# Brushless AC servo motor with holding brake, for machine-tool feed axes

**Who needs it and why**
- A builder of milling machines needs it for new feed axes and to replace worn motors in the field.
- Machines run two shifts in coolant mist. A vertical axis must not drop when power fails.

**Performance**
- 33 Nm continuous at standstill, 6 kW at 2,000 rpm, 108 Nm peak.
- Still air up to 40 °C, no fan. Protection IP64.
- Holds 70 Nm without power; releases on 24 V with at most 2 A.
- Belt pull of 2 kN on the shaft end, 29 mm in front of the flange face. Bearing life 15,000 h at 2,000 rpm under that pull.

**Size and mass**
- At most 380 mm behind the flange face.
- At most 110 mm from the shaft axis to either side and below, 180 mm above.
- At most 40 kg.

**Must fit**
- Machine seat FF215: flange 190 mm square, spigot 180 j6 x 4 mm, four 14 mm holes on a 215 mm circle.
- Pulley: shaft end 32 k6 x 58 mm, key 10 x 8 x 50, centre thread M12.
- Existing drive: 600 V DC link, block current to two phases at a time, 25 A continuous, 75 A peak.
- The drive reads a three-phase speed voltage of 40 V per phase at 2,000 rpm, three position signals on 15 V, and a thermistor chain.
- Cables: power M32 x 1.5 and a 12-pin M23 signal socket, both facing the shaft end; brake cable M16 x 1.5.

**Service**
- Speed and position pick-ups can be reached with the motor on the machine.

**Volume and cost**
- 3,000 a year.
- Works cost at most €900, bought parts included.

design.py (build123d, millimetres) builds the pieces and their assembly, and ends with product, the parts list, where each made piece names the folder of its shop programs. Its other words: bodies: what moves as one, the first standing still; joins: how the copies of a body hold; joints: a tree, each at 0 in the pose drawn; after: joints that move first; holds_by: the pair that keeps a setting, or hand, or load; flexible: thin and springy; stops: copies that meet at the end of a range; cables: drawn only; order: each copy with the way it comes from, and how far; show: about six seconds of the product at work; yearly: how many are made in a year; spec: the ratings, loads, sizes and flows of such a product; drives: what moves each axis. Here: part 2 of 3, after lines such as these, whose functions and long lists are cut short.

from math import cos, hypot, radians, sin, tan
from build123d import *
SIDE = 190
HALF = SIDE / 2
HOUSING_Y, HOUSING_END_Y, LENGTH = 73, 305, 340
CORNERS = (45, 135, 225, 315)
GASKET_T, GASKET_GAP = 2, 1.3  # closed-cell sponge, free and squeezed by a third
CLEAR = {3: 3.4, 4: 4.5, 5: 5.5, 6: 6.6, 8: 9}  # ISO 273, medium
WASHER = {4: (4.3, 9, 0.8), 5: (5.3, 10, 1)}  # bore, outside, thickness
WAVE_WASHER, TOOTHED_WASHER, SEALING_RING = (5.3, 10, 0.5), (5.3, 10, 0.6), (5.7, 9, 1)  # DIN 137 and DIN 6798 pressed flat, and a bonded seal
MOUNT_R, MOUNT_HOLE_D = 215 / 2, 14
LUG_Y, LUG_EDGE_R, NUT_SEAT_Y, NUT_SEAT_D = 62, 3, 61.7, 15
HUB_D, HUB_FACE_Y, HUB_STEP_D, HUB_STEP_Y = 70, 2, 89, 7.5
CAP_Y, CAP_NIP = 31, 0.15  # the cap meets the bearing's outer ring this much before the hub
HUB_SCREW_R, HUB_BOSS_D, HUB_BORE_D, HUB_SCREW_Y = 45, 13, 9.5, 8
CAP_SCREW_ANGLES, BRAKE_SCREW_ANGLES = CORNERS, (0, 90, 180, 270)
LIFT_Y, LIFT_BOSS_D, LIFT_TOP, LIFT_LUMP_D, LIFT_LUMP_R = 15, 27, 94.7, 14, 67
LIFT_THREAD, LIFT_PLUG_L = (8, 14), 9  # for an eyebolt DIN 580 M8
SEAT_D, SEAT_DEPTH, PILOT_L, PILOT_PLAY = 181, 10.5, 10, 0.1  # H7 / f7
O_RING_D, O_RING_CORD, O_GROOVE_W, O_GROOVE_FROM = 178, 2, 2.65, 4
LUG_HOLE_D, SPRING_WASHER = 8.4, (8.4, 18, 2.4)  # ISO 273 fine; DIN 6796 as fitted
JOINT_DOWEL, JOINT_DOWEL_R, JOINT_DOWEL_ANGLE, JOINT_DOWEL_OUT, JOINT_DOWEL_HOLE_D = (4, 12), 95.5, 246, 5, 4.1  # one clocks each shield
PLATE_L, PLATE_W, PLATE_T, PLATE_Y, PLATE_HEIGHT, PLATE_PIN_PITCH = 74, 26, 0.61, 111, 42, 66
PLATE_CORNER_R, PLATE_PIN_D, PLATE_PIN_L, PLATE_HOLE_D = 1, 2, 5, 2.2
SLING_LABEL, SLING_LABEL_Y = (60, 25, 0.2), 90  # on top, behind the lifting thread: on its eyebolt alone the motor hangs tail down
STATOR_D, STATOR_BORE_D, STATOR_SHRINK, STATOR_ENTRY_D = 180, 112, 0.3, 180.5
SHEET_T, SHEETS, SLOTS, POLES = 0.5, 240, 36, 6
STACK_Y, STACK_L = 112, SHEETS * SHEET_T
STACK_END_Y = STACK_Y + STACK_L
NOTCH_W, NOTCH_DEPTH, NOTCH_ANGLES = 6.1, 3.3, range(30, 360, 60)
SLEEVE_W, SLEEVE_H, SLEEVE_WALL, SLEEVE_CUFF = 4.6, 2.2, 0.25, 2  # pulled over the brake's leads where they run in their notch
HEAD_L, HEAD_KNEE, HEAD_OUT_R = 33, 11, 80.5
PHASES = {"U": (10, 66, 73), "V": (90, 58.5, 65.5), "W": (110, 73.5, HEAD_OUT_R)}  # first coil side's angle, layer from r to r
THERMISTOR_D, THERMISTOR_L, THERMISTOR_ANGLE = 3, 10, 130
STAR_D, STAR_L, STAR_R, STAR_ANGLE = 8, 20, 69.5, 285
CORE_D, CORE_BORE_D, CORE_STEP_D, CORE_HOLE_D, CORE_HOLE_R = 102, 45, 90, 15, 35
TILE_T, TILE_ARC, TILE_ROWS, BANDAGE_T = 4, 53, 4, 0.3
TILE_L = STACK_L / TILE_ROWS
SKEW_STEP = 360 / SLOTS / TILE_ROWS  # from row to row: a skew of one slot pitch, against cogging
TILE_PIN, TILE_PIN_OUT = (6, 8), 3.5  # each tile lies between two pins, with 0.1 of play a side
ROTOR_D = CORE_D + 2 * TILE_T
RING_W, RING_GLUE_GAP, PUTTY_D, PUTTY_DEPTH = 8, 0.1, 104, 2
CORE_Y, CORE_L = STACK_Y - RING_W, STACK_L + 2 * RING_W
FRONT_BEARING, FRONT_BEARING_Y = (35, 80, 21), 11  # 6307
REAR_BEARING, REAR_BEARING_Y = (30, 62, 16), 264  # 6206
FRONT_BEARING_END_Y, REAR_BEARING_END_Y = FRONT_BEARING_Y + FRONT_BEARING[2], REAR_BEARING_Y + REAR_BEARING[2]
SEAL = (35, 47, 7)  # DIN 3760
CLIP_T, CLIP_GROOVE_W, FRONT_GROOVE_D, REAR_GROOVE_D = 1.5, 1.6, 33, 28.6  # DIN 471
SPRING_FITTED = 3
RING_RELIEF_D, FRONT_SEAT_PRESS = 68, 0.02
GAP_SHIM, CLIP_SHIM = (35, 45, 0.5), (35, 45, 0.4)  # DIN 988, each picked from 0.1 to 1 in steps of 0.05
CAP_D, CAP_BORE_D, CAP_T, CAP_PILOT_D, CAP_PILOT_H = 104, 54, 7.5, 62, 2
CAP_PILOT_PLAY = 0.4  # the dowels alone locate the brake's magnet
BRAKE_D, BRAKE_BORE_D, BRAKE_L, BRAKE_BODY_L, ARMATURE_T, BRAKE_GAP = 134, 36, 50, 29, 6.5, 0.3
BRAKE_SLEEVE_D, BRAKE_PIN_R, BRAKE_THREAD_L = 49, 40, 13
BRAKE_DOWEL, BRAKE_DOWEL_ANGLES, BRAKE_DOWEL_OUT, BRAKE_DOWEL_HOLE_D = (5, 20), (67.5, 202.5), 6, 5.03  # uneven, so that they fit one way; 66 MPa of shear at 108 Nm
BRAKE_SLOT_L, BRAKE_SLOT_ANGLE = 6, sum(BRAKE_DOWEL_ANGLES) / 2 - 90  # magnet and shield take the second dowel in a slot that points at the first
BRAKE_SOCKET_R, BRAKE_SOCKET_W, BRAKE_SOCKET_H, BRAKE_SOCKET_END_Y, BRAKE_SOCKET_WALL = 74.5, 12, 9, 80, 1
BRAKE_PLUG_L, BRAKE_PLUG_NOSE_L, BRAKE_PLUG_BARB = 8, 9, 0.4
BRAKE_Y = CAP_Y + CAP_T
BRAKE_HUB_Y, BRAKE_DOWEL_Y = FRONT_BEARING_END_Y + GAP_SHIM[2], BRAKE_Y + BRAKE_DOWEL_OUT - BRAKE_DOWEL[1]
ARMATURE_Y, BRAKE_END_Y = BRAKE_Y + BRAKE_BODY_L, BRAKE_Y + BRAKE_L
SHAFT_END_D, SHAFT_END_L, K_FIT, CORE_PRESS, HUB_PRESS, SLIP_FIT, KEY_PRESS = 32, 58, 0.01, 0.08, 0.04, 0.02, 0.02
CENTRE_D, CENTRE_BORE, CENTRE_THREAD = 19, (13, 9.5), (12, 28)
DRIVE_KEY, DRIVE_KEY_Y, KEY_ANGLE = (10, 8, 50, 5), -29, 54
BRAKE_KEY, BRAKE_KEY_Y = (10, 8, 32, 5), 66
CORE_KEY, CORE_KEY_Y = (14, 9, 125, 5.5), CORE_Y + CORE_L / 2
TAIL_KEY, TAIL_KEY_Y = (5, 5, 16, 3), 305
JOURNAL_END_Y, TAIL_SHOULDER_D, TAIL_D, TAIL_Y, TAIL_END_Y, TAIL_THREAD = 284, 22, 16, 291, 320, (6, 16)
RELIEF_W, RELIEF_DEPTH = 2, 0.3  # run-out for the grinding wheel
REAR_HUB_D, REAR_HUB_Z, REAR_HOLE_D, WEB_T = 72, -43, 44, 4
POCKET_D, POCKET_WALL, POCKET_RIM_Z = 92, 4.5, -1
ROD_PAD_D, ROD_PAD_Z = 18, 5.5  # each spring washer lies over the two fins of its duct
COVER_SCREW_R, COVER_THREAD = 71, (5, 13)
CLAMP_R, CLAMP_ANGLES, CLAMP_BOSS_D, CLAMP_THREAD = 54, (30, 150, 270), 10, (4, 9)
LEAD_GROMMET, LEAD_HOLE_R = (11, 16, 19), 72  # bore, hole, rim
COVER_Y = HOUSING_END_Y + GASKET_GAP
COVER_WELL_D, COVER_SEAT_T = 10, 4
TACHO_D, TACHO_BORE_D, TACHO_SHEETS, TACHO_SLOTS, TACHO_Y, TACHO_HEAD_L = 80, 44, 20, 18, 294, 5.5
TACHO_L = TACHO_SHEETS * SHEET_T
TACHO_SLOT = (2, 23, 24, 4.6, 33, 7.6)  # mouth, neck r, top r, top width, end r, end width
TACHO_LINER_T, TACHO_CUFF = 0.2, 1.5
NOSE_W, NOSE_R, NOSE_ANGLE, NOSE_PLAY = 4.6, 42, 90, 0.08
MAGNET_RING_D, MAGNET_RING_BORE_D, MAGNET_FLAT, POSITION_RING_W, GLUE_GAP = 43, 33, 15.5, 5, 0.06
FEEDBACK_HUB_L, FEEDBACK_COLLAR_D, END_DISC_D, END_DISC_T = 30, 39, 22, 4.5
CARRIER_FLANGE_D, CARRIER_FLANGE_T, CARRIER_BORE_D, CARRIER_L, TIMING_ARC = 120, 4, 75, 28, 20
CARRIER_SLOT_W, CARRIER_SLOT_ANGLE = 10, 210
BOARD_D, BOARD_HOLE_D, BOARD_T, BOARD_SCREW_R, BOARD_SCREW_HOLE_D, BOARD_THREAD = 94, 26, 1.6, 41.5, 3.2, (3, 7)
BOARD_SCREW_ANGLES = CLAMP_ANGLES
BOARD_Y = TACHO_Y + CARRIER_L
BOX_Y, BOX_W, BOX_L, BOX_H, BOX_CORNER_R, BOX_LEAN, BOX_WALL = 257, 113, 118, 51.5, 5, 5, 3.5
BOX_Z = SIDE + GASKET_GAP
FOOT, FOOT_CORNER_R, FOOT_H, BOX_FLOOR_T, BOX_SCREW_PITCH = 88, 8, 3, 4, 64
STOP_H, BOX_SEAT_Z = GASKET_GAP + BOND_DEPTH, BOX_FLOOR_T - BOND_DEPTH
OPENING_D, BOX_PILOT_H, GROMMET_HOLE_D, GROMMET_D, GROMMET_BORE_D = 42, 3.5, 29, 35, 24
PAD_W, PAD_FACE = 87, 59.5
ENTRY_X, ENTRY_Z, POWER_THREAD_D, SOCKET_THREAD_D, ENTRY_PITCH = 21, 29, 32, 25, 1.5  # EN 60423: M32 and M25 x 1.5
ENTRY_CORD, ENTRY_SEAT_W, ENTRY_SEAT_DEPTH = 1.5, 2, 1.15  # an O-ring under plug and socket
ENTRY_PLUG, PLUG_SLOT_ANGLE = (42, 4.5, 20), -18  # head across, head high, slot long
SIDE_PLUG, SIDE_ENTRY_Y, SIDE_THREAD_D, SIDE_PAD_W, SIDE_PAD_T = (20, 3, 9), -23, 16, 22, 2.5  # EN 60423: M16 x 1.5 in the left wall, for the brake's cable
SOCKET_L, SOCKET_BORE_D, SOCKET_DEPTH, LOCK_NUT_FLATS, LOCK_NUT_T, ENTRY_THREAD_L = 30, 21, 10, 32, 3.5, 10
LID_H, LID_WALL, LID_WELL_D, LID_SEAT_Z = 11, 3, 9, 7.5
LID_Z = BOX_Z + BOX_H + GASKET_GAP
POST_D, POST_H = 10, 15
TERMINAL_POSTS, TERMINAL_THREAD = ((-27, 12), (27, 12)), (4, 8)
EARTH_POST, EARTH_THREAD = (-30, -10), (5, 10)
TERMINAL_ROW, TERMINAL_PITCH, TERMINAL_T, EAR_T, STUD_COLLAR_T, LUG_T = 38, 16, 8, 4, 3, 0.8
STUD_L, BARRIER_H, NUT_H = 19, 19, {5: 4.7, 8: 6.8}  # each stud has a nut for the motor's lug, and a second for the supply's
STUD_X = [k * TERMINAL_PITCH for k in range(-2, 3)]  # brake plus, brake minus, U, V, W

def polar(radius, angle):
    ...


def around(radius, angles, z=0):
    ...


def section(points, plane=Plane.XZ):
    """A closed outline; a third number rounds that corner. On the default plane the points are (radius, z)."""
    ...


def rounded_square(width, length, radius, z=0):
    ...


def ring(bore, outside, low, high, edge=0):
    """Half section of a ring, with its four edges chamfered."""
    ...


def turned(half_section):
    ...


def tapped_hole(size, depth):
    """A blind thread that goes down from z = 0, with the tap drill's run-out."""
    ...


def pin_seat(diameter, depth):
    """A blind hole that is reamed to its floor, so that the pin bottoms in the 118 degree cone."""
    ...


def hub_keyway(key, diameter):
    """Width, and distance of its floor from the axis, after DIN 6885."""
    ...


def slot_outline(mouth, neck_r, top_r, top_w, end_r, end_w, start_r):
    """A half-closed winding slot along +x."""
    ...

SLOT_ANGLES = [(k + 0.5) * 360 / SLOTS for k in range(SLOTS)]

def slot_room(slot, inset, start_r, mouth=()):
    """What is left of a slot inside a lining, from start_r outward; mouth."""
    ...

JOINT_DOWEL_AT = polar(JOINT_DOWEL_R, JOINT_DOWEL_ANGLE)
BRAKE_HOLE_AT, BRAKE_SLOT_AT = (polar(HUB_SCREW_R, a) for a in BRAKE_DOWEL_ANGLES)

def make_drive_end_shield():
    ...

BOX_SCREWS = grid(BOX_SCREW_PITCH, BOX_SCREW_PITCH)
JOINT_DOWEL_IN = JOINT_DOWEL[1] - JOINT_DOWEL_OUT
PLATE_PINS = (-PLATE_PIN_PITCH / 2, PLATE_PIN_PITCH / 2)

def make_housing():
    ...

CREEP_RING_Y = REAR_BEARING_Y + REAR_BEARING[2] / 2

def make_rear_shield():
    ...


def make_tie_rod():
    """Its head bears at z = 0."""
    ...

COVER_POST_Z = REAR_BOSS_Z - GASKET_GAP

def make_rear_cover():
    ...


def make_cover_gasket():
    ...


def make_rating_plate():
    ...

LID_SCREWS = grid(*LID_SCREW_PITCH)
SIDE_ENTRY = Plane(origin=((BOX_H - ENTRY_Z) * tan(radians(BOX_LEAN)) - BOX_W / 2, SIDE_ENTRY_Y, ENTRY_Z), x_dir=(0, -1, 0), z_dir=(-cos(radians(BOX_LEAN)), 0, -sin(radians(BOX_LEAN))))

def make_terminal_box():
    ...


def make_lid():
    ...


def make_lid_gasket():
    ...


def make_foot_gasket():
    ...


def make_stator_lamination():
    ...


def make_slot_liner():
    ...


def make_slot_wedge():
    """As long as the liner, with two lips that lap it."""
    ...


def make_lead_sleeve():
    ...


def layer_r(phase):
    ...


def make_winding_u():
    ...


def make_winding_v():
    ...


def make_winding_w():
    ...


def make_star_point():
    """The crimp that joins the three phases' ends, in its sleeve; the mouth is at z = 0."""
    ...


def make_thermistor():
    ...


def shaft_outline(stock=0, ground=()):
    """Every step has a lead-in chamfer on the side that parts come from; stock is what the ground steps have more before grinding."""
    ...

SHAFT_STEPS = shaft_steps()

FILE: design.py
FRONT_CLIP_Y = FRONT_BEARING_Y - CLIP_SHIM[2] - CLIP_T
CLIP_GROOVES = [(FRONT_GROOVE_D, FRONT_CLIP_Y), (REAR_GROOVE_D, REAR_BEARING_END_Y)]  # diameter, from
RELIEFS = [(round(d) - 2 * RELIEF_DEPTH, end - RELIEF_W if end < CORE_Y + CORE_L + 1 else start) for d, start, end in [SHAFT_STEPS[k] for k in (1, 2, 4, 7, 9)]]
KEYWAYS = [(DRIVE_KEY, DRIVE_KEY_Y, SHAFT_END_D), (BRAKE_KEY, BRAKE_KEY_Y, BRAKE_BORE_D), (TAIL_KEY, TAIL_KEY_Y, TAIL_D), (CORE_KEY, CORE_KEY_Y, CORE_BORE_D)]
CENTRE_CONE = [(CENTRE_D / 2, -SHAFT_END_L), (CENTRE_BORE[0] / 2, (CENTRE_D - CENTRE_BORE[0]) / 2 / tan(radians(30)) - SHAFT_END_L), (CENTRE_BORE[0] / 2, CENTRE_BORE[1] - SHAFT_END_L)]
TAIL_CENTRE_D = 8


def key_floor(key, station, diameter):
    return Plane(origin=(0, diameter / 2 - key[3], station), x_dir=(0, 0, 1), z_dir=(0, 1, 0))


def make_shaft():
    with BuildPart() as shaft:
        revolve(section([(0, -SHAFT_END_L), *shaft_outline(), (0, TAIL_END_Y)]), Axis.Z)
        for grooves, width in ((CLIP_GROOVES, CLIP_GROOVE_W), (RELIEFS, RELIEF_W)):
            for d, start in grooves:
                revolve(ring(d, d + 4, start, start + width), Axis.Z, mode=Mode.SUBTRACT)
        for key, station, d in KEYWAYS:
            with BuildSketch(key_floor(key, station, d)):
                SlotOverall(key[2], key[0] - KEY_PRESS)  # P9
            extrude(amount=key[1], mode=Mode.SUBTRACT)
        # Tapped centres at both ends
        revolve(section([(0, -SHAFT_END_L), *CENTRE_CONE, (0, CENTRE_CONE[-1][1])]), Axis.Z, mode=Mode.SUBTRACT)
        with Locations(Plane.XY.offset(-SHAFT_END_L).reverse()):
            add(tapped_hole(*CENTRE_THREAD), mode=Mode.SUBTRACT)
        revolve(section([(0, TAIL_END_Y), (TAIL_CENTRE_D / 2, TAIL_END_Y), (0, TAIL_END_Y - TAIL_CENTRE_D / 2 / tan(radians(30)))]), Axis.Z, mode=Mode.SUBTRACT)
        with Locations((0, 0, TAIL_END_Y)):
            add(tapped_hole(*TAIL_THREAD), mode=Mode.SUBTRACT)
    return shaft.part


POLE_ANGLES = [(k + 0.5) * 360 / POLES for k in range(POLES)]  # from the keyway
TILES = [(RING_W + row * TILE_L, a + (row - (TILE_ROWS - 1) / 2) * SKEW_STEP) for row in range(TILE_ROWS) for a in POLE_ANGLES]  # front end on the core, middle angle
TILE_PINS = [Rot(0, 0, a - 180 / POLES) * Pos(CORE_D / 2, 0, z + TILE_L / 2) * Rot(0, 90, 0) for z, a in TILES]  # on the core's face, z outward
TILE_PIN_IN = TILE_PIN[1] - TILE_PIN_OUT
CORE_END = [(CORE_STEP_D / 2 - 0.5, 0), (CORE_STEP_D / 2, 0.5), (CORE_STEP_D / 2, RING_W), (CORE_D / 2, RING_W)]
CORE_MOUTH = [(CORE_BORE_D / 2 + 0.8, 0), (CORE_BORE_D / 2, 0.8)]


def make_rotor_core():
    half, (width, reach) = CORE_MOUTH[::-1] + CORE_END, hub_keyway(CORE_KEY, CORE_BORE_D)
    with BuildPart() as core:
        revolve(section(half + [(r, CORE_L - z) for r, z in half[::-1]]), Axis.Z)
        with Locations(around(CORE_HOLE_R, POLE_ANGLES, CORE_L)):  # lightening holes, under the poles' middles
            Hole(CORE_HOLE_D / 2, CORE_L)
        Box(reach, width, CORE_L, align=(Align.MIN, Align.CENTER, Align.MIN), mode=Mode.SUBTRACT)
        with Locations(TILE_PINS):
            add(pin_seat(TILE_PIN[0], TILE_PIN_IN), mode=Mode.SUBTRACT)
    return core.part


RING_BORE_D = CORE_STEP_D + RING_GLUE_GAP
RING_LEDGE = [(PUTTY_D / 2, RING_W), (PUTTY_D / 2, RING_W - PUTTY_DEPTH), (RING_BORE_D / 2, RING_W - PUTTY_DEPTH)]


def make_balance_ring():
    """z = 0 lies against the magnets; the ledge in the other face takes the balancing putty."""
    bore, outside = RING_BORE_D / 2, ROTOR_D / 2
    return turned(section([(bore + 0.6, 0), (outside - 0.3, 0), (outside, 0.3), (outside, RING_W - 0.3), (outside - 0.3, RING_W), *RING_LEDGE, (bore, 0.6)]))


def make_magnet_tile():
    with BuildPart() as tile:
        revolve(ring(CORE_D + GLUE_GAP, ROTOR_D, 0, TILE_L), Axis.Z, TILE_ARC)
    return tile.part


def make_bandage():
    return turned(ring(ROTOR_D, ROTOR_D + 2 * BANDAGE_T, 0, STACK_L))


CAP_RECESS = FRONT_BEARING_END_Y - CAP_Y
CAP_INSIDE = [(FRONT_BEARING[1] / 2 + 0.4, 0), (FRONT_BEARING[1] / 2 + 0.05, 0.35), (FRONT_BEARING[1] / 2 + 0.05, CAP_RECESS), (RING_RELIEF_D / 2, CAP_RECESS), (RING_RELIEF_D / 2, CAP_RECESS + 1), (CAP_BORE_D / 2, CAP_RECESS + 1)]
CAP_PILOT_R = (CAP_PILOT_D - CAP_PILOT_PLAY) / 2
CAP_BACK = [(CAP_PILOT_R - 0.5, CAP_T + CAP_PILOT_H), (CAP_PILOT_R, CAP_T + CAP_PILOT_H - 0.5), (CAP_PILOT_R, CAP_T), (CAP_D / 2 - 0.5, CAP_T), (CAP_D / 2, CAP_T - 0.5)]


def make_bearing_cap():
    with BuildPart() as cap:
        revolve(section([*CAP_INSIDE, (CAP_BORE_D / 2, CAP_T + CAP_PILOT_H), *CAP_BACK, (CAP_D / 2, 0.5), (CAP_D / 2 - 0.5, 0)]), Axis.Z)
        with Locations(around(HUB_SCREW_R, CAP_SCREW_ANGLES, CAP_T)):
            Hole(5 / 2, CAP_T)
        with Locations(around(HUB_SCREW_R, BRAKE_SCREW_ANGLES, CAP_T)):
            Hole(CLEAR[5] / 2, CAP_T)
        with Locations(around(HUB_SCREW_R, BRAKE_DOWEL_ANGLES, CAP_T)):
            Hole(BRAKE_DOWEL[0] / 2, CAP_T)
    return cap.part


# ---- Feedback unit

TACHO_SLOT_OUTLINE = slot_outline(*TACHO_SLOT, TACHO_BORE_D / 2 - 1)
TACHO_SLOT_ANGLES = [k * 360 / TACHO_SLOTS for k in range(TACHO_SLOTS)]


def tacho_outline(diameter=TACHO_D, play=0):
    """The stack's rim, with the nose that clocks it."""
    with BuildSketch() as outline:
        Circle(diameter / 2)
        with Locations(around(NOSE_R - NOSE_W, [NOSE_ANGLE])):
            SlotOverall(2 * (NOSE_W + play), NOSE_W + 2 * play)
    return outline.sketch


def make_tacho_lamination():
    with BuildPart() as lamination:
        with BuildSketch():
            add(tacho_outline())
            Circle(TACHO_BORE_D / 2, mode=Mode.SUBTRACT)
            with Locations(around(0, TACHO_SLOT_ANGLES)):
                add(section(TACHO_SLOT_OUTLINE, Plane.XY), mode=Mode.SUBTRACT)
        extrude(amount=SHEET_T)
    return lamination.part


def tacho_room(inset):
    return section(slot_room(TACHO_SLOT, inset, TACHO_SLOT[2] + inset), Plane.XY)


def make_tacho_liner():
    """Its flaps are folded shut over the wires."""
    with BuildPart() as liner:
        with BuildSketch(Plane.XY.offset(-TACHO_CUFF)):
            add(tacho_room(0.03))
            add(tacho_room(0.03 + TACHO_LINER_T), mode=Mode.SUBTRACT)
        extrude(amount=TACHO_L + 2 * TACHO_CUFF)
    return liner.part


def make_tacho_winding():
    top, end = TACHO_SLOT[2], TACHO_SLOT[4]
    with BuildPart() as winding:
        with BuildSketch(Plane.XY.offset(-TACHO_CUFF - 1)):
            with Locations(around(0, TACHO_SLOT_ANGLES)):
                add(tacho_room(0.05 + TACHO_LINER_T))
        extrude(amount=TACHO_L + 2 * TACHO_CUFF + 2)
        for near, far in ((-TACHO_CUFF, -TACHO_HEAD_L), (TACHO_L + TACHO_CUFF, TACHO_L + TACHO_HEAD_L)):
            revolve(section([(top - 0.5, near), (end + 1.5, near), (end + 1.5, far, 2.5), (top - 0.5, far, 2.5)]), Axis.Z)
    return winding.part


COLLAR_FROM, COLLAR_TO = TACHO_Y + TACHO_L - TAIL_Y, FEEDBACK_HUB_L - POSITION_RING_W
MAGNET_SEAT_R, HUB_FLAT = (MAGNET_RING_BORE_D - GLUE_GAP) / 2, MAGNET_FLAT - GLUE_GAP / 2
HUB_OUTSIDE = [(MAGNET_SEAT_R - 0.5, 0), (MAGNET_SEAT_R, 0.5), (MAGNET_SEAT_R, COLLAR_FROM), (FEEDBACK_COLLAR_D / 2, COLLAR_FROM), (FEEDBACK_COLLAR_D / 2, COLLAR_TO),
               (MAGNET_SEAT_R, COLLAR_TO), (MAGNET_SEAT_R, FEEDBACK_HUB_L - 0.5), (MAGNET_SEAT_R - 0.5, FEEDBACK_HUB_L)]


def make_feedback_hub():
    bore, (width, reach) = TAIL_D / 2, hub_keyway(TAIL_KEY, TAIL_D)
    with BuildPart() as hub:
        revolve(section([*HUB_OUTSIDE, (bore + 0.3, FEEDBACK_HUB_L), (bore, FEEDBACK_HUB_L - 0.3), (bore, 0.5), (bore + 0.5, 0)]), Axis.Z)
        Box(reach, width, FEEDBACK_HUB_L, align=(Align.MIN, Align.CENTER, Align.MIN), mode=Mode.SUBTRACT)
        with Locations((HUB_FLAT, 0, 0), (HUB_FLAT, 0, COLLAR_TO)):  # a flat on each seat, over the keyway
            Box(MAGNET_SEAT_R, 2 * MAGNET_SEAT_R, COLLAR_FROM, align=(Align.MIN, Align.CENTER, Align.MIN), mode=Mode.SUBTRACT)
    return hub.part


END_DISC_RIM = [(END_DISC_D / 2 - 0.5, END_DISC_T), (END_DISC_D / 2, END_DISC_T - 0.5), (END_DISC_D / 2, 0)]


def make_end_disc():
    return turned(section([(CLEAR[6] / 2, 0), (CLEAR[6] / 2, END_DISC_T - 0.3), (CLEAR[6] / 2 + 0.3, END_DISC_T), *END_DISC_RIM]))


def ring_magnet(width):
    with BuildPart() as magnet:
        revolve(ring(MAGNET_RING_BORE_D, MAGNET_RING_D, 0, width, 0.5), Axis.Z)
        with Locations((MAGNET_FLAT, 0, width / 2)):
            Box(2, 13, width - 1, align=(Align.MIN, Align.CENTER, Align.CENTER))
    return magnet.part


def make_tacho_magnet():
    return ring_magnet(TACHO_L)


def make_position_magnet():
    return ring_magnet(POSITION_RING_W)


CARRIER_R, CARRIER_FACE = POCKET_D / 2 - 0.03, HOUSING_END_Y + POCKET_RIM_Z - TACHO_Y
CARRIER_FRONT = [(CARRIER_R - 0.5, 0), (CARRIER_R, 0.5), (CARRIER_R, CARRIER_FACE), (CARRIER_FLANGE_D / 2 - 0.4, CARRIER_FACE), (CARRIER_FLANGE_D / 2, CARRIER_FACE + 0.4)]
CARRIER_BACK = [(CARRIER_R - 0.4, CARRIER_L), (CARRIER_R, CARRIER_L - 0.4), (CARRIER_R, CARRIER_FACE + CARRIER_FLANGE_T), (CARRIER_FLANGE_D / 2 - 0.4, CARRIER_FACE + CARRIER_FLANGE_T), (CARRIER_FLANGE_D / 2, CARRIER_FACE + CARRIER_FLANGE_T - 0.4)]
CARRIER_INSIDE = [(TACHO_D / 2 + 0.6, 0), (TACHO_D / 2 + 0.1, 0.5), (TACHO_D / 2 + 0.1, TACHO_L), (CARRIER_BORE_D / 2, TACHO_L), (CARRIER_BORE_D / 2, CARRIER_L)]
CARRIER_SLOT_Z = CARRIER_FACE + CARRIER_FLANGE_T + 0.5


def make_sensor_carrier():
    with BuildPart() as carrier:
        revolve(section([*CARRIER_FRONT, *CARRIER_BACK[::-1], *CARRIER_INSIDE[::-1]]), Axis.Z)
        extrude(tacho_outline(CARRIER_BORE_D, NOSE_PLAY), TACHO_L, mode=Mode.SUBTRACT)  # groove for the stack's nose
        with BuildSketch(Plane.XY.offset(CARRIER_FACE)):  # slots for timing
            for angle in CLAMP_ANGLES:
                SlotArc(Edge.make_circle(CLAMP_R, start_angle=angle - TIMING_ARC / 2, end_angle=angle + TIMING_ARC / 2), CLEAR[4])
        extrude(amount=CARRIER_FLANGE_T, dir=(0, 0, 1), mode=Mode.SUBTRACT)
        with Locations(around(BOARD_SCREW_R, [CARRIER_SLOT_ANGLE], CARRIER_SLOT_Z)):  # way out for the tachogenerator's leads
            Box(16, CARRIER_SLOT_W, CARRIER_L, align=(Align.CENTER, Align.CENTER, Align.MIN), mode=Mode.SUBTRACT)
        with Locations(around(BOARD_SCREW_R, BOARD_SCREW_ANGLES, CARRIER_L)):
            add(tapped_hole(*BOARD_THREAD), mode=Mode.SUBTRACT)
    return carrier.part


def make_hall_board():
    with BuildPart() as board:
        with BuildSketch():
            Circle(BOARD_D / 2)
            Circle(BOARD_HOLE_D / 2, mode=Mode.SUBTRACT)
            with Locations(around(BOARD_SCREW_R, BOARD_SCREW_ANGLES)):
                Circle(BOARD_SCREW_HOLE_D / 2, mode=Mode.SUBTRACT)
        extrude(amount=BOARD_T)
    return board.part


# ---- Bought parts

def ball_track(bearing, play=0):
    """Half section of the room that the balls sweep."""
    with BuildSketch(Plane.XZ) as track:
        with Locations(((bearing[0] + bearing[1]) / 4, bearing[2] / 2)):
            Circle(0.15 * (bearing[1] - bearing[0]) + play)
    return track.sketch


def make_inner_ring(bearing):
    bore, width = bearing[0] / 2, bearing[2]
    land = bore + 0.16 * (bearing[1] - bearing[0])
    with BuildPart() as inner:
        revolve(section([(bore, 0, 1), (land, 0), (land, width), (bore, width, 1)]), Axis.Z)
        revolve(ball_track(bearing, 0.04), Axis.Z, mode=Mode.SUBTRACT)
    return inner.part


def make_outer_ring(bearing):
    """With its balls, cage and both seals."""
    outside, width, span = bearing[1] / 2, bearing[2], bearing[1] - bearing[0]
    lip, land = bearing[0] / 2 + 0.16 * span + 0.05, outside - 0.135 * span
    with BuildPart() as outer:
        revolve(section([(lip, 0.6), (land, 0.6), (land, 0), (outside, 0, 1), (outside, width, 1), (land, width), (land, width - 0.6), (lip, width - 0.6)]), Axis.Z)
        revolve(ball_track(bearing), Axis.Z)
    return outer.part


def make_shaft_seal():
    """Metal case toward the outside, lip toward the bearing."""
    lip, case, width = SEAL[0] / 2, SEAL[1] / 2, SEAL[2]
    return turned(section([(lip + 1, 0.8), (lip + 2, 0.8), (lip + 2.3, 0), (case, 0, 1), (case, width), (case - 1.4, width), (case - 1.4, 2), (lip + 2, 2), (lip + 2, width - 1), (lip + 1, width - 1), (lip, width - 2), (lip + 1, 2.5)]))


def make_circlip(groove):
    with BuildPart() as clip:
        with BuildSketch():
            with Locations((0, -0.7)):
                Circle(groove / 2 + 3.1)
            with Locations(around(groove / 2 + 2.4, (79, 101))):
                Circle(2.6)
                Circle(1.1, mode=Mode.SUBTRACT)
            Circle(groove / 2, mode=Mode.SUBTRACT)
            Rectangle(2, groove, align=(Align.CENTER, Align.MIN), mode=Mode.SUBTRACT)
        extrude(amount=CLIP_T)
    return clip.part


def make_wave_spring():
    """Free height 4.5."""
    return turned(ring(REAR_BEARING[1] - 10, REAR_BEARING[1] - 1, 0, SPRING_FITTED))


def make_key(key):
    with BuildPart() as part:
        with BuildSketch():
            SlotOverall(key[2], key[0])
        extrude(amount=key[1])
        chamfer(part.edges().filter_by(Plane.XY), 0.4)
    return part.part


def make_brake_magnet():
    with BuildPart() as magnet:
        bore, pilot, outside = BRAKE_SLEEVE_D / 2 + 1.5, CAP_PILOT_D / 2, BRAKE_D / 2
        revolve(section([(pilot + 0.5, 0), (outside - 1, 0), (outside, 1), (outside, BRAKE_BODY_L), (outside - 8, BRAKE_BODY_L), (outside - 8, BRAKE_BODY_L - 1.5), (bore + 20, BRAKE_BODY_L - 1.5),
                         (bore + 20, BRAKE_BODY_L), (bore, BRAKE_BODY_L), (bore, CAP_PILOT_H + 0.5), (pilot, CAP_PILOT_H + 0.5), (pilot, 0.5)]), Axis.Z)
        with Locations(Plane.XY.reverse()):
            with Locations(around(HUB_SCREW_R, BRAKE_SCREW_ANGLES)):
                add(tapped_hole(5, BRAKE_THREAD_L), mode=Mode.SUBTRACT)
        with BuildSketch():
            with Locations(BRAKE_HOLE_AT):
                Circle(BRAKE_DOWEL_HOLE_D / 2)
            with Locations(BRAKE_SLOT_AT):
                SlotOverall(BRAKE_SLOT_L, BRAKE_DOWEL_HOLE_D, rotation=BRAKE_SLOT_ANGLE)
        extrude(amount=BRAKE_DOWEL_OUT + 1, mode=Mode.SUBTRACT)
    return magnet.part


BRAKE_NOSE = (BRAKE_SOCKET_H - 2 * BRAKE_SOCKET_WALL, BRAKE_SOCKET_W - 2 * BRAKE_SOCKET_WALL)
BRAKE_LATCH_Z, BRAKE_LATCH_W = 3 - BRAKE_PLUG_NOSE_L, 3


def plug_nose(play=0):
    """One cut corner keys it."""
    x, y = (side / 2 - play for side in BRAKE_NOSE)
    return section([(x, y), (-x, y), (-x, 2 - y), (2 - x, -y), (x, -y)], Plane.XY)


def make_brake_socket():
    """It stands on the magnet's rim and reaches back over the armature; its mouth is at z = 0."""
    front = BRAKE_Y + 8 - BRAKE_SOCKET_END_Y
    with BuildPart() as socket:
        Box(BRAKE_SOCKET_H, BRAKE_SOCKET_W, -front, align=(Align.CENTER, Align.CENTER, Align.MAX))
        with Locations((0, 0, front)):
            Box(BRAKE_SOCKET_H, BRAKE_SOCKET_W, BRAKE_BODY_L - 12, align=(Align.MAX, Align.CENTER, Align.MIN))
        with Locations((-BRAKE_SOCKET_R, 0, front)):
            Cylinder(BRAKE_D / 2, -front, align=(Align.CENTER, Align.CENTER, Align.MIN), mode=Mode.SUBTRACT)
        extrude(plug_nose(), BRAKE_PLUG_NOSE_L, dir=(0, 0, -1), mode=Mode.SUBTRACT)
        with Locations((0, 0, BRAKE_LATCH_Z)):  # window for the latch
            Box(BRAKE_SOCKET_H, BRAKE_LATCH_W + 0.4, 2.4, align=(Align.MIN, Align.CENTER, Align.MAX), mode=Mode.SUBTRACT)
    return socket.part


def make_brake_plug():
    face = BRAKE_NOSE[0] / 2
    with BuildPart() as plug:
        Box(BRAKE_SOCKET_H, BRAKE_SOCKET_W, BRAKE_PLUG_L, align=(Align.CENTER, Align.CENTER, Align.MIN))
        extrude(plug_nose(0.05), BRAKE_PLUG_NOSE_L - 0.2, dir=(0, 0, -1))
        barb = section([(face - 0.2, BRAKE_LATCH_Z - 0.05), (face + BRAKE_PLUG_BARB, BRAKE_LATCH_Z - 0.05), (face - 0.2, BRAKE_LATCH_Z - 2.2)])
        extrude(barb, BRAKE_LATCH_W / 2, both=True)
    return plug.part


def make_brake_armature():
    with BuildPart() as armature:
        revolve(ring(BRAKE_SLEEVE_D + 0.1, BRAKE_D, 0, ARMATURE_T, 0.4), Axis.Z)
        with PolarLocations(BRAKE_PIN_R, 3):
            Hole(3.05, ARMATURE_T)
    return armature.part


def make_brake_hub():
    """Its sleeve reaches through the magnet to the shim on the bearing's inner ring; three studs and the flat spring carry the armature."""
    bore, sleeve, (width, reach) = BRAKE_BORE_D / 2, BRAKE_SLEEVE_D / 2, hub_keyway(BRAKE_KEY, BRAKE_BORE_D)
    flange, end = ARMATURE_Y + ARMATURE_T + BRAKE_GAP - BRAKE_HUB_Y, BRAKE_END_Y - BRAKE_HUB_Y
    with BuildPart() as hub:
        revolve(section([(bore, 0), (sleeve, 0), (sleeve, flange), (BRAKE_PIN_R + 10, flange), (BRAKE_PIN_R + 10, flange + 6), (sleeve + 4, flange + 6, 2), (sleeve + 4, end), (bore + 0.6, end), (bore, end - 0.6)]), Axis.Z)
        with Locations((0, 0, flange)):
            with PolarLocations(BRAKE_PIN_R, 3):
                Cylinder(3, ARMATURE_T - 1, align=(Align.CENTER, Align.CENTER, Align.MAX))
        Box(width, reach, end, align=(Align.CENTER, Align.MIN, Align.MIN), mode=Mode.SUBTRACT)
    return hub.part


def make_o_ring(bore, cord):
    with BuildPart() as o_ring:
        Torus((bore + cord) / 2, cord / 2)
    return o_ring.part


def make_cap_screw(size, length):
    """ISO 4762."""
    r, (head, key) = size / 2, {4: (7, 3), 5: (8.5, 4), 6: (10, 5)}[size]
    with BuildPart() as screw:
        revolve(section([(0, -length), (0.76 * r, -length), (r, 0.24 * r - length), (r, 0), (head / 2, 0), (head / 2, 0.9 * size), (0.45 * head, size), (0, size)]), Axis.Z)
        with BuildSketch(Plane.XY.offset(size)):
            RegularPolygon(key / 2, 6, major_radius=False)
        extrude(amount=-0.55 * size, mode=Mode.SUBTRACT)
    return screw.part


def make_pan_screw(size, length):
    """ISO 7045."""
    r, (head, height) = size / 2, {3: (5.6, 2.4), 4: (8, 3.1)}[size]
    with BuildPart() as screw:
        revolve(section([(0, -length), (0.76 * r, -length), (r, 0.24 * r - length), (r, 0), (head / 2, 0), (head / 2, height, 0.55 * height), (0, height)]), Axis.Z)
        with BuildSketch(Plane.XY.offset(height)):
            Rectangle(1.1 * size, 0.22 * size)
            Rectangle(0.22 * size, 1.1 * size)
        extrude(amount=-0.6 * height, mode=Mode.SUBTRACT)
    return screw.part


def make_nut(size):
    """ISO 4032."""
    flats, height = {5: 8, 8: 13}[size], NUT_H[size]
    with BuildPart() as nut:
        with BuildSketch():
            RegularPolygon(flats / 2, 6, major_radius=False)
        extrude(amount=height)
        edge = 0.1 * flats
        revolve(section([(size / 2, 0), (flats / 2 - 0.1, 0), (flats / 2 + edge, edge), (flats / 2 + edge, height - edge), (flats / 2 - 0.1, height), (size / 2, height)]), Axis.Z, mode=Mode.INTERSECT)
    return nut.part


def make_washer(sizes):
    bore, outside, thickness = sizes
    return turned(ring(bore, outside, 0, thickness))


def make_dowel(diameter, length):
    """ISO 2338."""
    r, edge = diameter / 2, diameter / 10
    return turned(section([(0, 0), (r - edge, 0), (r, edge), (r, length - edge), (r - edge, length), (0, length)]))


def make_plate_pin():
    r = PLATE_PIN_D / 2
    return turned(section([(0, -PLATE_PIN_L), (r - 0.3, -PLATE_PIN_L), (r, 0.5 - PLATE_PIN_L), (r, 0), (1.9, 0), (1.9, 1.3, 1.2), (0, 1.3)]))


def make_sling_label():
    width, length, thickness = SLING_LABEL
    with BuildPart() as label:
        extrude(rounded_square(width, length, PLATE_CORNER_R), thickness)
    return label.part


def make_lifting_plug():
    r = LIFT_THREAD[0] / 2
    return turned(section([(0, -LIFT_PLUG_L), (r - 0.6, -LIFT_PLUG_L), (r, 0.6 - LIFT_PLUG_L), (r, 0), (6, 0), (6, 1.2, 0.8), (0, 1.2)]))

def make_blanking_plug(thread_d, head):
    r, (across, high, slot) = thread_d / 2, head
    with BuildPart() as plug:
        with BuildSketch(Plane.XZ):
            with BuildLine():
                Polyline((0, high), (0, -1), (r - 3, -1), (r - 3, -ENTRY_THREAD_L), (r - 0.8, -ENTRY_THREAD_L), (r, 0.8 - ENTRY_THREAD_L), (r, 0), (across / 2, 0), (across / 2, 1.2))
                TangentArc((0, high), (across / 2, 1.2), tangent=(1, 0))
            make_face()
        revolve(axis=Axis.Z)
        with Locations((0, 0, high)):
            Box(slot, 1.2, 3, mode=Mode.SUBTRACT)
    return plug.part


def make_socket_shell():
    bore, thread = SOCKET_BORE_D / 2, SOCKET_THREAD_D / 2
    with BuildPart() as shell:
        revolve(section([(bore, -ENTRY_THREAD_L), (thread - 0.8, -ENTRY_THREAD_L), (thread, 0.8 - ENTRY_THREAD_L), (thread, LOCK_NUT_T), (14.5, LOCK_NUT_T), (14.5, 17, 1), (13.5, 17), (13.5, 22, 0.6),
                         (11.5, 22), (11.5, SOCKET_L), (bore + 0.4, SOCKET_L), (bore, SOCKET_L - 0.4)]), Axis.Z)
        with BuildSketch(Plane.XY.offset(SOCKET_L - 4.5)):
            RegularPolygon(12, 6, major_radius=False, rotation=-12)
            Circle(13.3, mode=Mode.INTERSECT)
            Circle(bore + 0.5, mode=Mode.SUBTRACT)
        extrude(amount=4)
    return shell.part


def make_socket_nut():
    with BuildPart() as nut:
        with BuildSketch():
            RegularPolygon(LOCK_NUT_FLATS / 2, 6, major_radius=False, rotation=30)
            Circle(0.57 * LOCK_NUT_FLATS, mode=Mode.INTERSECT)
            Circle(SOCKET_THREAD_D / 2, mode=Mode.SUBTRACT)
        extrude(amount=LOCK_NUT_T)
    return nut.part


SOCKET_PIN_D = 1.2
SOCKET_PINS = [polar(6.6, 10 + k * 40) for k in range(9)] + [polar(2.6, 90 + k * 120) for k in range(3)]


def make_socket_insert():
    with BuildPart() as insert:
        revolve(section([(0, -ENTRY_THREAD_L), (SOCKET_BORE_D / 2, -ENTRY_THREAD_L), (SOCKET_BORE_D / 2, SOCKET_L - 3), (SOCKET_BORE_D / 2 - 1, SOCKET_L - 3), (SOCKET_BORE_D / 2 - 1, SOCKET_L - SOCKET_DEPTH), (0, SOCKET_L - SOCKET_DEPTH)]), Axis.Z)
        with Locations([(x, y, SOCKET_L - SOCKET_DEPTH) for x, y in SOCKET_PINS]):
            Hole(SOCKET_PIN_D / 2, SOCKET_L)
        with Locations(around(SOCKET_BORE_D / 2 - 1.2, [30], SOCKET_L - SOCKET_DEPTH)):  # the key that clocks the plug
            Box(1.6, 1.6, SOCKET_DEPTH - 3, align=(Align.CENTER, Align.CENTER, Align.MIN))
    return insert.part


def make_socket_pin():
    r = SOCKET_PIN_D / 2
    return turned(section([(0, -SOCKET_L), (r, -SOCKET_L), (r, 7, 0.45), (0, 7)]))


def make_grommet(sizes, wall):
    bore, waist, rim = (d / 2 for d in sizes)
    return turned(section([(bore, -1.8, 1), (rim, -1.8, 1), (rim, 0), (waist, 0), (waist, wall), (rim, wall), (rim, wall + 1.8, 1), (bore, wall + 1.8, 1)]))


def make_terminal_board():
    with BuildPart() as board:
        with BuildSketch():
            with Locations((0, TERMINAL_ROW)):
                RectangleRounded(5 * TERMINAL_PITCH + 2, 18, 2)
        extrude(amount=TERMINAL_T)
        with BuildSketch():
            with Locations([(x, y + 9) for x, y in TERMINAL_POSTS]):
                SlotOverall(30, 12, rotation=90)
            with Locations(TERMINAL_POSTS):
                Circle(CLEAR[4] / 2, mode=Mode.SUBTRACT)
        extrude(amount=EAR_T)
        with Locations([(x + TERMINAL_PITCH / 2, TERMINAL_ROW, TERMINAL_T) for x in STUD_X[:-1]]):  # barriers
            Box(1.5, 18, BARRIER_H, align=(Align.CENTER, Align.CENTER, Align.MIN))
    return board.part


def make_terminal_stud():
    return turned(section([(0, 0), (5, 0), (5, STUD_COLLAR_T), (2.5, STUD_COLLAR_T), (2.5, STUD_L - 0.5), (2, STUD_L), (0, STUD_L)]))


LUG_REACH, LUG_BARRELS = 15, (3.4, 3.4, 6, 6, 6)  # by stud


def make_cable_lug(barrel):
    with BuildPart() as lug:
        with BuildSketch():
            Circle(5)
            Rectangle(barrel - 1, 9, align=(Align.CENTER, Align.MAX))
            Circle(2.65, mode=Mode.SUBTRACT)
        extrude(amount=LUG_T)
        with BuildSketch(Plane.XZ.offset(8)):
            with Locations((0, barrel / 2 - 0.2)):
                Circle(barrel / 2)
        extrude(amount=LUG_REACH - 8)
    return lug.part


# ---- Places

def station(y, turn=0):
    """On the motor's axis, y behind the flange face."""
    return Plane(origin=(0, y, HALF), x_dir=(-1, 0, 0), z_dir=(0, 1, 0)).location * Rot(0, 0, turn)


def circle_at(y, radius, angles):
    return [station(y) * place for place in around(radius, angles)]


def on_rotor(y, turn=0):
    return station(y, KEY_ANGLE + turn)


def on_core(z=0, turn=0):
    """z behind the core's front face, with x toward the keyway."""
    return on_rotor(CORE_Y + z, 90 + turn)


def in_box(x, y, z):
    return Location((x, BOX_Y + y, BOX_Z + z))


def on_pad(x, turn=0):
    return in_box(x, -PAD_FACE, ENTRY_Z) * Rot(90, 0, 0) * Rot(0, 0, turn)


FORWARD = Rot(180, 0, 0)  # turns a part's z toward the shaft end
PLATE_PLACE = Plane(origin=(HALF, PLATE_Y, HALF + PLATE_HEIGHT), x_dir=(0, 1, 0), z_dir=(1, 0, 0)).location
GASKET_SINK = (GASKET_T - GASKET_GAP) / 2
O_RING_FROM = O_GROOVE_FROM + O_GROOVE_W / 2
STUD_Z = POST_H + TERMINAL_T
LUG_Z = STUD_Z + STUD_COLLAR_T
COVER_SEAT_Y = COVER_Y + COVER_POST_Z + COVER_SEAT_T
BRAKE_LEAD_ANGLE, STAR_Y = NOTCH_ANGLES[0], STACK_END_Y + HEAD_L + STAR_D / 2
CLAMP_Y = TACHO_Y + CARRIER_FACE + CARRIER_FLANGE_T
NUT_Z = WASHER[5][2] + WAVE_WASHER[2]  # over its washers
STUD_TIERS = [(x, TERMINAL_ROW, LUG_Z + LUG_T + tier * (NUT_Z + NUT_H[5])) for tier in (0, 1) for x in STUD_X]  # the supply's lugs go on the lower nuts, 1 mm above the motor's barrels
WAVE_WASHERS = [(x, y, z + WASHER[5][2]) for x, y, z in [*STUD_TIERS, (*EARTH_POST, POST_H)]]
ROD_SEAT_Y = HOUSING_END_Y + ROD_PAD_Z
BRAKE_SOCKET_PLACE = station(BRAKE_SOCKET_END_Y, BRAKE_LEAD_ANGLE) * Pos(BRAKE_SOCKET_R, 0)
NOTCH_R = STATOR_D / 2 - NOTCH_DEPTH + SLEEVE_H / 2
FEEDBACK_END_Y = TAIL_Y + FEEDBACK_HUB_L

if __name__ == "__main__":
    lamination, liner, wedge, tile, tacho_lamination = make_stator_lamination(), make_slot_liner(), make_slot_wedge(), make_magnet_tile(), make_tacho_lamination()
    tacho_liner, thermistor, tile_pin, brake_dowel, joint_dowel = make_tacho_liner(), make_thermistor(), make_dowel(*TILE_PIN), make_dowel(*BRAKE_DOWEL), make_dowel(*JOINT_DOWEL)
    tie_rod, balance_ring, o_ring, plate_pin, socket_pin, stud = make_tie_rod(), make_balance_ring(), make_o_ring(O_RING_D, O_RING_CORD), make_plate_pin(), make_socket_pin(), make_terminal_stud()
    brake_lug, phase_lug = make_cable_lug(LUG_BARRELS[0]), make_cable_lug(LUG_BARRELS[-1])
    m5x30, m5x40, m5x16, m5x14, m4x12, m4x10 = (make_cap_screw(*size) for size in ((5, 30), (5, 40), (5, 16), (5, 14), (4, 12), (4, 10)))
    lid_screw, board_screw = make_pan_screw(4, 16), make_pan_screw(3, 6)
    nut5, nut8 = make_nut(5), make_nut(8)
    washer4, washer5, wave_washer, toothed_washer, spring_washer, sealing_ring = (make_washer(sizes) for sizes in (WASHER[4], WASHER[5], WAVE_WASHER, TOOTHED_WASHER, SPRING_WASHER, SEALING_RING))
    assembly = Compound(children=[
        station(HOUSING_Y) * make_housing(),  # Housing-1
        station(0) * make_drive_end_shield(),  # Drive-end shield-1
        station(HOUSING_END_Y) * make_rear_shield(),  # Rear shield-1
        station(HOUSING_END_Y - PILOT_L) * Pos(0, LEAD_HOLE_R) * make_grommet(LEAD_GROMMET, WEB_T),  # Lead grommet-1
        station(COVER_Y) * make_rear_cover(),  # Rear cover-1
        station(HOUSING_END_Y - GASKET_SINK) * make_cover_gasket(),  # Cover gasket-1
        *[place * m5x16 for place in circle_at(COVER_SEAT_Y + SEALING_RING[2], COVER_SCREW_R, CORNERS)],  # Cover screw
        *[place * sealing_ring for place in circle_at(HUB_SCREW_Y, HUB_SCREW_R, CAP_SCREW_ANGLES + BRAKE_SCREW_ANGLES) + circle_at(COVER_SEAT_Y, COVER_SCREW_R, CORNERS)],  # Sealing ring
        *[station(y) * o_ring for y in (HOUSING_Y + O_RING_FROM, HOUSING_END_Y - O_RING_FROM)],  # O-ring
        *[station(y) * Pos(JOINT_DOWEL_AT) * joint_dowel for y in (HOUSING_Y - JOINT_DOWEL_OUT, HOUSING_END_Y - JOINT_DOWEL_IN)],  # Joint dowel
        *[place * spring_washer for place in circle_at(ROD_SEAT_Y, MOUNT_R, CORNERS)],  # Spring washer
        *[place * tie_rod for place in circle_at(ROD_SEAT_Y + SPRING_WASHER[2], MOUNT_R, CORNERS)],  # Tie rod
        *[place * FORWARD * Rot(0, 0, 15) * nut8 for place in circle_at(NUT_SEAT_Y, MOUNT_R, CORNERS)],  # Tie rod nut
        Location((0, LIFT_Y, HALF + LIFT_TOP)) * make_lifting_plug(),  # Lifting plug-1
        Location((0, SLING_LABEL_Y, SIDE)) * make_sling_label(),  # Sling label-1
        PLATE_PLACE * make_rating_plate(),  # Rating plate-1
        *[PLATE_PLACE * Pos(x, 0, PLATE_T) * plate_pin for x in PLATE_PINS],  # Plate pin

        *[station(STACK_Y + k * SHEET_T) * lamination for k in range(SHEETS)],  # Stator lamination
        *[station(STACK_Y, a) * liner for a in SLOT_ANGLES],  # Slot liner
        *[station(STACK_Y, a) * wedge for a in SLOT_ANGLES],  # Slot wedge
        station(STACK_Y) * make_winding_u(),  # Winding U-1
        station(STACK_Y) * make_winding_v(),  # Winding V-1
        station(STACK_Y) * make_winding_w(),  # Winding W-1
        *[station(STACK_END_Y + HEAD_L - THERMISTOR_L, THERMISTOR_ANGLE) * Pos(layer_r(phase), 0) * thermistor for phase in PHASES],  # Thermistor
        station(STAR_Y, STAR_ANGLE) * Pos(STAR_R, -STAR_L / 2) * Rot(-90, 0, 0) * make_star_point(),  # Star point-1
        station(STACK_Y, BRAKE_LEAD_ANGLE) * Pos(NOTCH_R, 0) * make_lead_sleeve(),  # Lead sleeve-1

        on_rotor(0) * make_shaft(),  # Shaft-1
        on_rotor(0) * key_floor(*KEYWAYS[0]).location * make_key(DRIVE_KEY),  # Drive key-1
        on_rotor(0) * key_floor(*KEYWAYS[1]).location * make_key(BRAKE_KEY),  # Brake key-1
        on_rotor(0) * key_floor(*KEYWAYS[2]).location * make_key(TAIL_KEY),  # Tail key-1
        on_rotor(0) * key_floor(*KEYWAYS[3]).location * make_key(CORE_KEY),  # Core key-1
        on_core() * make_rotor_core(),  # Rotor core-1
        *[on_core() * place * Pos(0, 0, -TILE_PIN_IN) * tile_pin for place in TILE_PINS],  # Tile pin
        *[on_core(z, a - TILE_ARC / 2) * tile for z, a in TILES],  # Magnet tile
        on_rotor(STACK_Y) * FORWARD * balance_ring,  # Balance ring-1
        on_rotor(STACK_END_Y) * balance_ring,  # Balance ring-2
        on_rotor(STACK_Y) * make_bandage(),  # Bandage-1

        station(HUB_FACE_Y) * make_shaft_seal(),  # Shaft seal-1
        on_rotor(FRONT_CLIP_Y) * make_circlip(FRONT_GROOVE_D),  # Front circlip-1
        on_rotor(FRONT_CLIP_Y + CLIP_T) * make_washer(CLIP_SHIM),  # Clip shim-1
        on_rotor(FRONT_BEARING_Y) * make_inner_ring(FRONT_BEARING),  # Front bearing inner ring-1
        station(FRONT_BEARING_Y) * make_outer_ring(FRONT_BEARING),  # Front bearing outer ring-1
        station(CAP_Y) * make_bearing_cap(),  # Bearing cap-1
        *[place * FORWARD * m5x30 for place in circle_at(HUB_SCREW_Y, HUB_SCREW_R, CAP_SCREW_ANGLES)],  # Cap screw
        *[place * FORWARD * m5x40 for place in circle_at(HUB_SCREW_Y, HUB_SCREW_R, BRAKE_SCREW_ANGLES)],  # Brake screw
        *[place * brake_dowel for place in circle_at(BRAKE_DOWEL_Y, HUB_SCREW_R, BRAKE_DOWEL_ANGLES)],  # Brake dowel
        station(BRAKE_Y) * make_brake_magnet(),  # Brake magnet-1
        BRAKE_SOCKET_PLACE * make_brake_socket(),  # Brake socket-1
        BRAKE_SOCKET_PLACE * make_brake_plug(),  # Brake plug-1
        on_rotor(ARMATURE_Y) * make_brake_armature(),  # Brake armature-1
        on_rotor(FRONT_BEARING_END_Y) * make_washer(GAP_SHIM),  # Gap shim-1
        on_rotor(BRAKE_HUB_Y) * make_brake_hub(),  # Brake hub-1
        on_rotor(REAR_BEARING_Y) * make_inner_ring(REAR_BEARING),  # Rear bearing inner ring-1
        station(REAR_BEARING_Y) * make_outer_ring(REAR_BEARING),  # Rear bearing outer ring-1
        on_rotor(REAR_BEARING_END_Y) * make_circlip(REAR_GROOVE_D),  # Rear circlip-1
        station(REAR_BEARING_END_Y) * make_wave_spring(),  # Wave spring-1
        station(CREEP_RING_Y) * make_o_ring(REAR_BEARING[1], O_RING_CORD),  # Bearing O-ring-1

        on_rotor(TAIL_Y, 90) * make_feedback_hub(),  # Feedback hub-1
        on_rotor(TACHO_Y, 90) * make_tacho_magnet(),  # Tacho magnet-1
        on_rotor(TAIL_Y + COLLAR_TO, 90) * make_position_magnet(),  # Position magnet-1
        on_rotor(FEEDBACK_END_Y) * make_end_disc(),  # End disc-1
        on_rotor(FEEDBACK_END_Y + END_DISC_T) * make_cap_screw(6, 16),  # Tail screw-1
        station(TACHO_Y) * make_sensor_carrier(),  # Sensor carrier-1
        *[station(TACHO_Y + k * SHEET_T) * tacho_lamination for k in range(TACHO_SHEETS)],  # Tacho lamination
        *[station(TACHO_Y, a) * tacho_liner for a in TACHO_SLOT_ANGLES],  # Tacho liner
        station(TACHO_Y) * make_tacho_winding(),  # Tacho winding-1
        *[place * washer4 for place in circle_at(CLAMP_Y, CLAMP_R, CLAMP_ANGLES)],  # Clamp washer
        *[place * m4x12 for place in circle_at(CLAMP_Y + WASHER[4][2], CLAMP_R, CLAMP_ANGLES)],  # Clamp screw
        station(BOARD_Y) * make_hall_board(),  # Hall board-1
        *[place * board_screw for place in circle_at(BOARD_Y + BOARD_T, BOARD_SCREW_R, BOARD_SCREW_ANGLES)],  # Board screw

        in_box(0, 0, GASKET_SINK - GASKET_T) * make_foot_gasket(),  # Foot gasket-1
        in_box(0, 0, 0) * make_terminal_box(),  # Terminal box-1
        in_box(0, 0, 0) * make_grommet((GROMMET_BORE_D, GROMMET_HOLE_D, GROMMET_D), BOX_FLOOR_T),  # Box grommet-1
        *[in_box(x, y, BOX_SEAT_Z) * toothed_washer for x, y in BOX_SCREWS],  # Toothed washer
        *[in_box(x, y, BOX_SEAT_Z + TOOTHED_WASHER[2]) * m5x14 for x, y in BOX_SCREWS],  # Box screw
        *[in_box(*at) * wave_washer for at in WAVE_WASHERS],  # Wave washer
        on_pad(-ENTRY_X, PLUG_SLOT_ANGLE) * make_blanking_plug(POWER_THREAD_D, ENTRY_PLUG),  # Entry plug-1
        in_box(0, 0, 0) * SIDE_ENTRY.location * Rot(0, 0, 90) * make_blanking_plug(SIDE_THREAD_D, SIDE_PLUG),  # Side plug-1
        on_pad(-ENTRY_X) * Pos(0, 0, -ENTRY_SEAT_DEPTH / 2) * make_o_ring(POWER_THREAD_D, ENTRY_CORD),  # Entry O-ring-1
        on_pad(ENTRY_X) * Pos(0, 0, -ENTRY_SEAT_DEPTH / 2) * make_o_ring(SOCKET_THREAD_D, ENTRY_CORD),  # Socket O-ring-1
        on_pad(ENTRY_X) * make_socket_shell(),  # Socket shell-1
        on_pad(ENTRY_X) * make_socket_nut(),  # Socket nut-1
        on_pad(ENTRY_X) * make_socket_insert(),  # Socket insert-1
        *[on_pad(ENTRY_X) * Pos(x, y, SOCKET_L - SOCKET_DEPTH) * socket_pin for x, y in SOCKET_PINS],  # Socket pin
        in_box(0, 0, POST_H) * make_terminal_board(),  # Terminal board-1
        *[in_box(x, TERMINAL_ROW, STUD_Z) * stud for x in STUD_X],  # Terminal stud
        *[in_box(x, y, POST_H + EAR_T) * m4x10 for x, y in TERMINAL_POSTS],  # Terminal board screw
        *[in_box(x, TERMINAL_ROW, LUG_Z) * brake_lug for x in STUD_X[:2]],  # Brake lug
        *[in_box(x, TERMINAL_ROW, LUG_Z) * phase_lug for x in STUD_X[2:]],  # Cable lug
        *[in_box(*at) * washer5 for at in STUD_TIERS],  # Terminal washer
        *[in_box(x, y, z + NUT_Z) * nut5 for x, y, z in STUD_TIERS],  # Terminal nut
        in_box(*EARTH_POST, POST_H) * washer5,  # Earth washer-1
        in_box(*EARTH_POST, POST_H + NUT_Z) * make_cap_screw(5, 10),  # Earth screw-1
        in_box(0, 0, BOX_H - GASKET_SINK) * make_lid_gasket(),  # Lid gasket-1
        Location((0, BOX_Y, LID_Z)) * make_lid(),  # Lid-1
        *[Location((x, BOX_Y + y, LID_Z + LID_SEAT_Z)) * lid_screw for x, y in LID_SCREWS],  # Lid screw
    ])


# ---- The product

FRONT, REAR, UP, RIGHT = [0, -1, 0], [0, 1, 0], [0, 0, 1], [1, 0, 0]
PAINT = "#565b66 paint"
BRAKE = "permanent-magnet holding brake 134 x 50, 80 Nm, 24 V 36.5 W, bore 36, with two-pole socket"
SPONGE = "foam"  # closed-cell silicone sponge, good to 200 C
SOCKET = "M23 signal socket, 12 pins, M25 x 1.5 panel thread, 160 V 7 A"
TERMINALS = "motor terminal board, five M5 brass studs, 690 V 32 A"
WIRE = "enamelled copper wire 1.5 mm, class F, two in hand, 90 turns"


def copies(name, count, first=1):
    return [f"{name}-{k}" for k in range(first, first + count)]


def made(name, material, finish, **more):
    return {name: {"folder": name.lower().replace(" ", "_").replace("-", "_"), "material": material, "finish": finish, **more}}


def thread(male, d, pitch, start, end):
    return {"male": male, "d": d, "pitch": pitch, "from": list(start), "to": list(end)}


def put(names, way=None, travel=None, **more):
    return {"put": [names] if isinstance(names, str) else names, **({"from": list(way), "travel": travel} if way else {}), **more}


def spot(radius, angle, y):
    """A point of the product by its radius, its angle as on the pieces, and its station."""
    x, z = polar(radius, angle)
    return [-x, y, HALF + z]


def outward(angle):
    return [-cos(radians(angle)), 0, sin(radians(angle))]


def boxed(x, y, z):
    return [x, BOX_Y + y, BOX_Z + z]


def cable(d, finish, *points):
    return {"d": d, "finish": finish, "through": [["frame", *p] if isinstance(p, tuple) else ["frame", p] for p in points]}


def lug_mouth(k):
    return boxed(STUD_X[k], TERMINAL_ROW - LUG_REACH, LUG_Z + LUG_BARRELS[k] / 2), REAR


def tacho_lead(angle, colour):
    """From the tachogenerator's rear head, through the carrier's slot and round the board's edge to J2."""
    way, slot_y = outward(angle), CLAMP_Y + 3
    return cable(1.2, f"{colour} rubber", (spot(TACHO_SLOT[4] + 1, angle, TACHO_Y + TACHO_L + TACHO_HEAD_L - 1), [way[0], 0.6, way[2]]), (spot(BOARD_D / 2, angle, slot_y), way),
                 (spot(BOARD_D / 2 + 9, angle, (slot_y + PLUG_Y) / 2), REAR), (spot(BOARD_D / 2 - 2, angle, PLUG_Y), outward(angle + 180)))


def along(angle):
    """The way in which the angle grows."""
    return outward(angle + 90)


def star_lead(phase, angle, side):
    """From the end face of a phase's rear arc into the crimp."""
    radius, way = layer_r(phase), along(angle)
    mouth = [p - STAR_L / 2 * w for p, w in zip(spot(STAR_R + side, STAR_ANGLE, STAR_Y), along(STAR_ANGLE))]
    return cable(2.4, "white rubber", (spot(radius, angle, STACK_END_Y + HEAD_L), [way[0], 0.5, way[2]]), (mouth, along(STAR_ANGLE)))


def brake_lead(k, colour, side, rise):
    """From the plug, in a loop between the front head and the housing, through the sleeve in the stator's notch and round the rear head to stud k."""
    angle, y, back, loop = BRAKE_LEAD_ANGLE + 0.65 * side, BOX_Y + rise[1], BRAKE_SOCKET_END_Y + BRAKE_PLUG_L, BESIDE_HEAD_R + 2 + side
    return cable(1.6, f"{colour} rubber", (spot(BRAKE_SOCKET_R + 1.5 * side, BRAKE_LEAD_ANGLE, back), REAR), (spot(loop - 3, 34, back + 7 - side), outward(75)), (spot(loop, 46, back + 1), along(46)),
                 (spot(loop, 52, back + 8), REAR), (spot(loop, 46, back + 14), along(226)), (spot(loop + 1, 35 + side, back + 14), along(215)),
                 (spot(NOTCH_R, angle, STACK_Y - SLEEVE_CUFF), REAR), (spot(NOTCH_R, angle, STACK_END_Y + SLEEVE_CUFF), REAR), (spot(BESIDE_HEAD_R + 1, angle, STACK_END_Y + 15), REAR),
                 (spot(BESIDE_HEAD_R + 1, 41, y), along(41)), (spot(BESIDE_HEAD_R + 1, 72, y), along(72)),
                 (boxed(*rise, -1), UP), (boxed(*rise, 7), UP), lug_mouth(k))


def bead(phase, side):
    """Where a lead leaves that phase's thermistor."""
    return spot(layer_r(phase) + side, THERMISTOR_ANGLE, STACK_END_Y + HEAD_L)


def thermistor_link(inner, outer):
    """From one phase's bead to the next."""
    middle = spot((layer_r(inner) + layer_r(outer)) / 2, THERMISTOR_ANGLE, STACK_END_Y + HEAD_L + 3.5)
    return cable(1, "yellow rubber", (bead(inner, 0.6), REAR), (middle, outward(THERMISTOR_ANGLE)), (bead(outer, -0.6), FRONT))
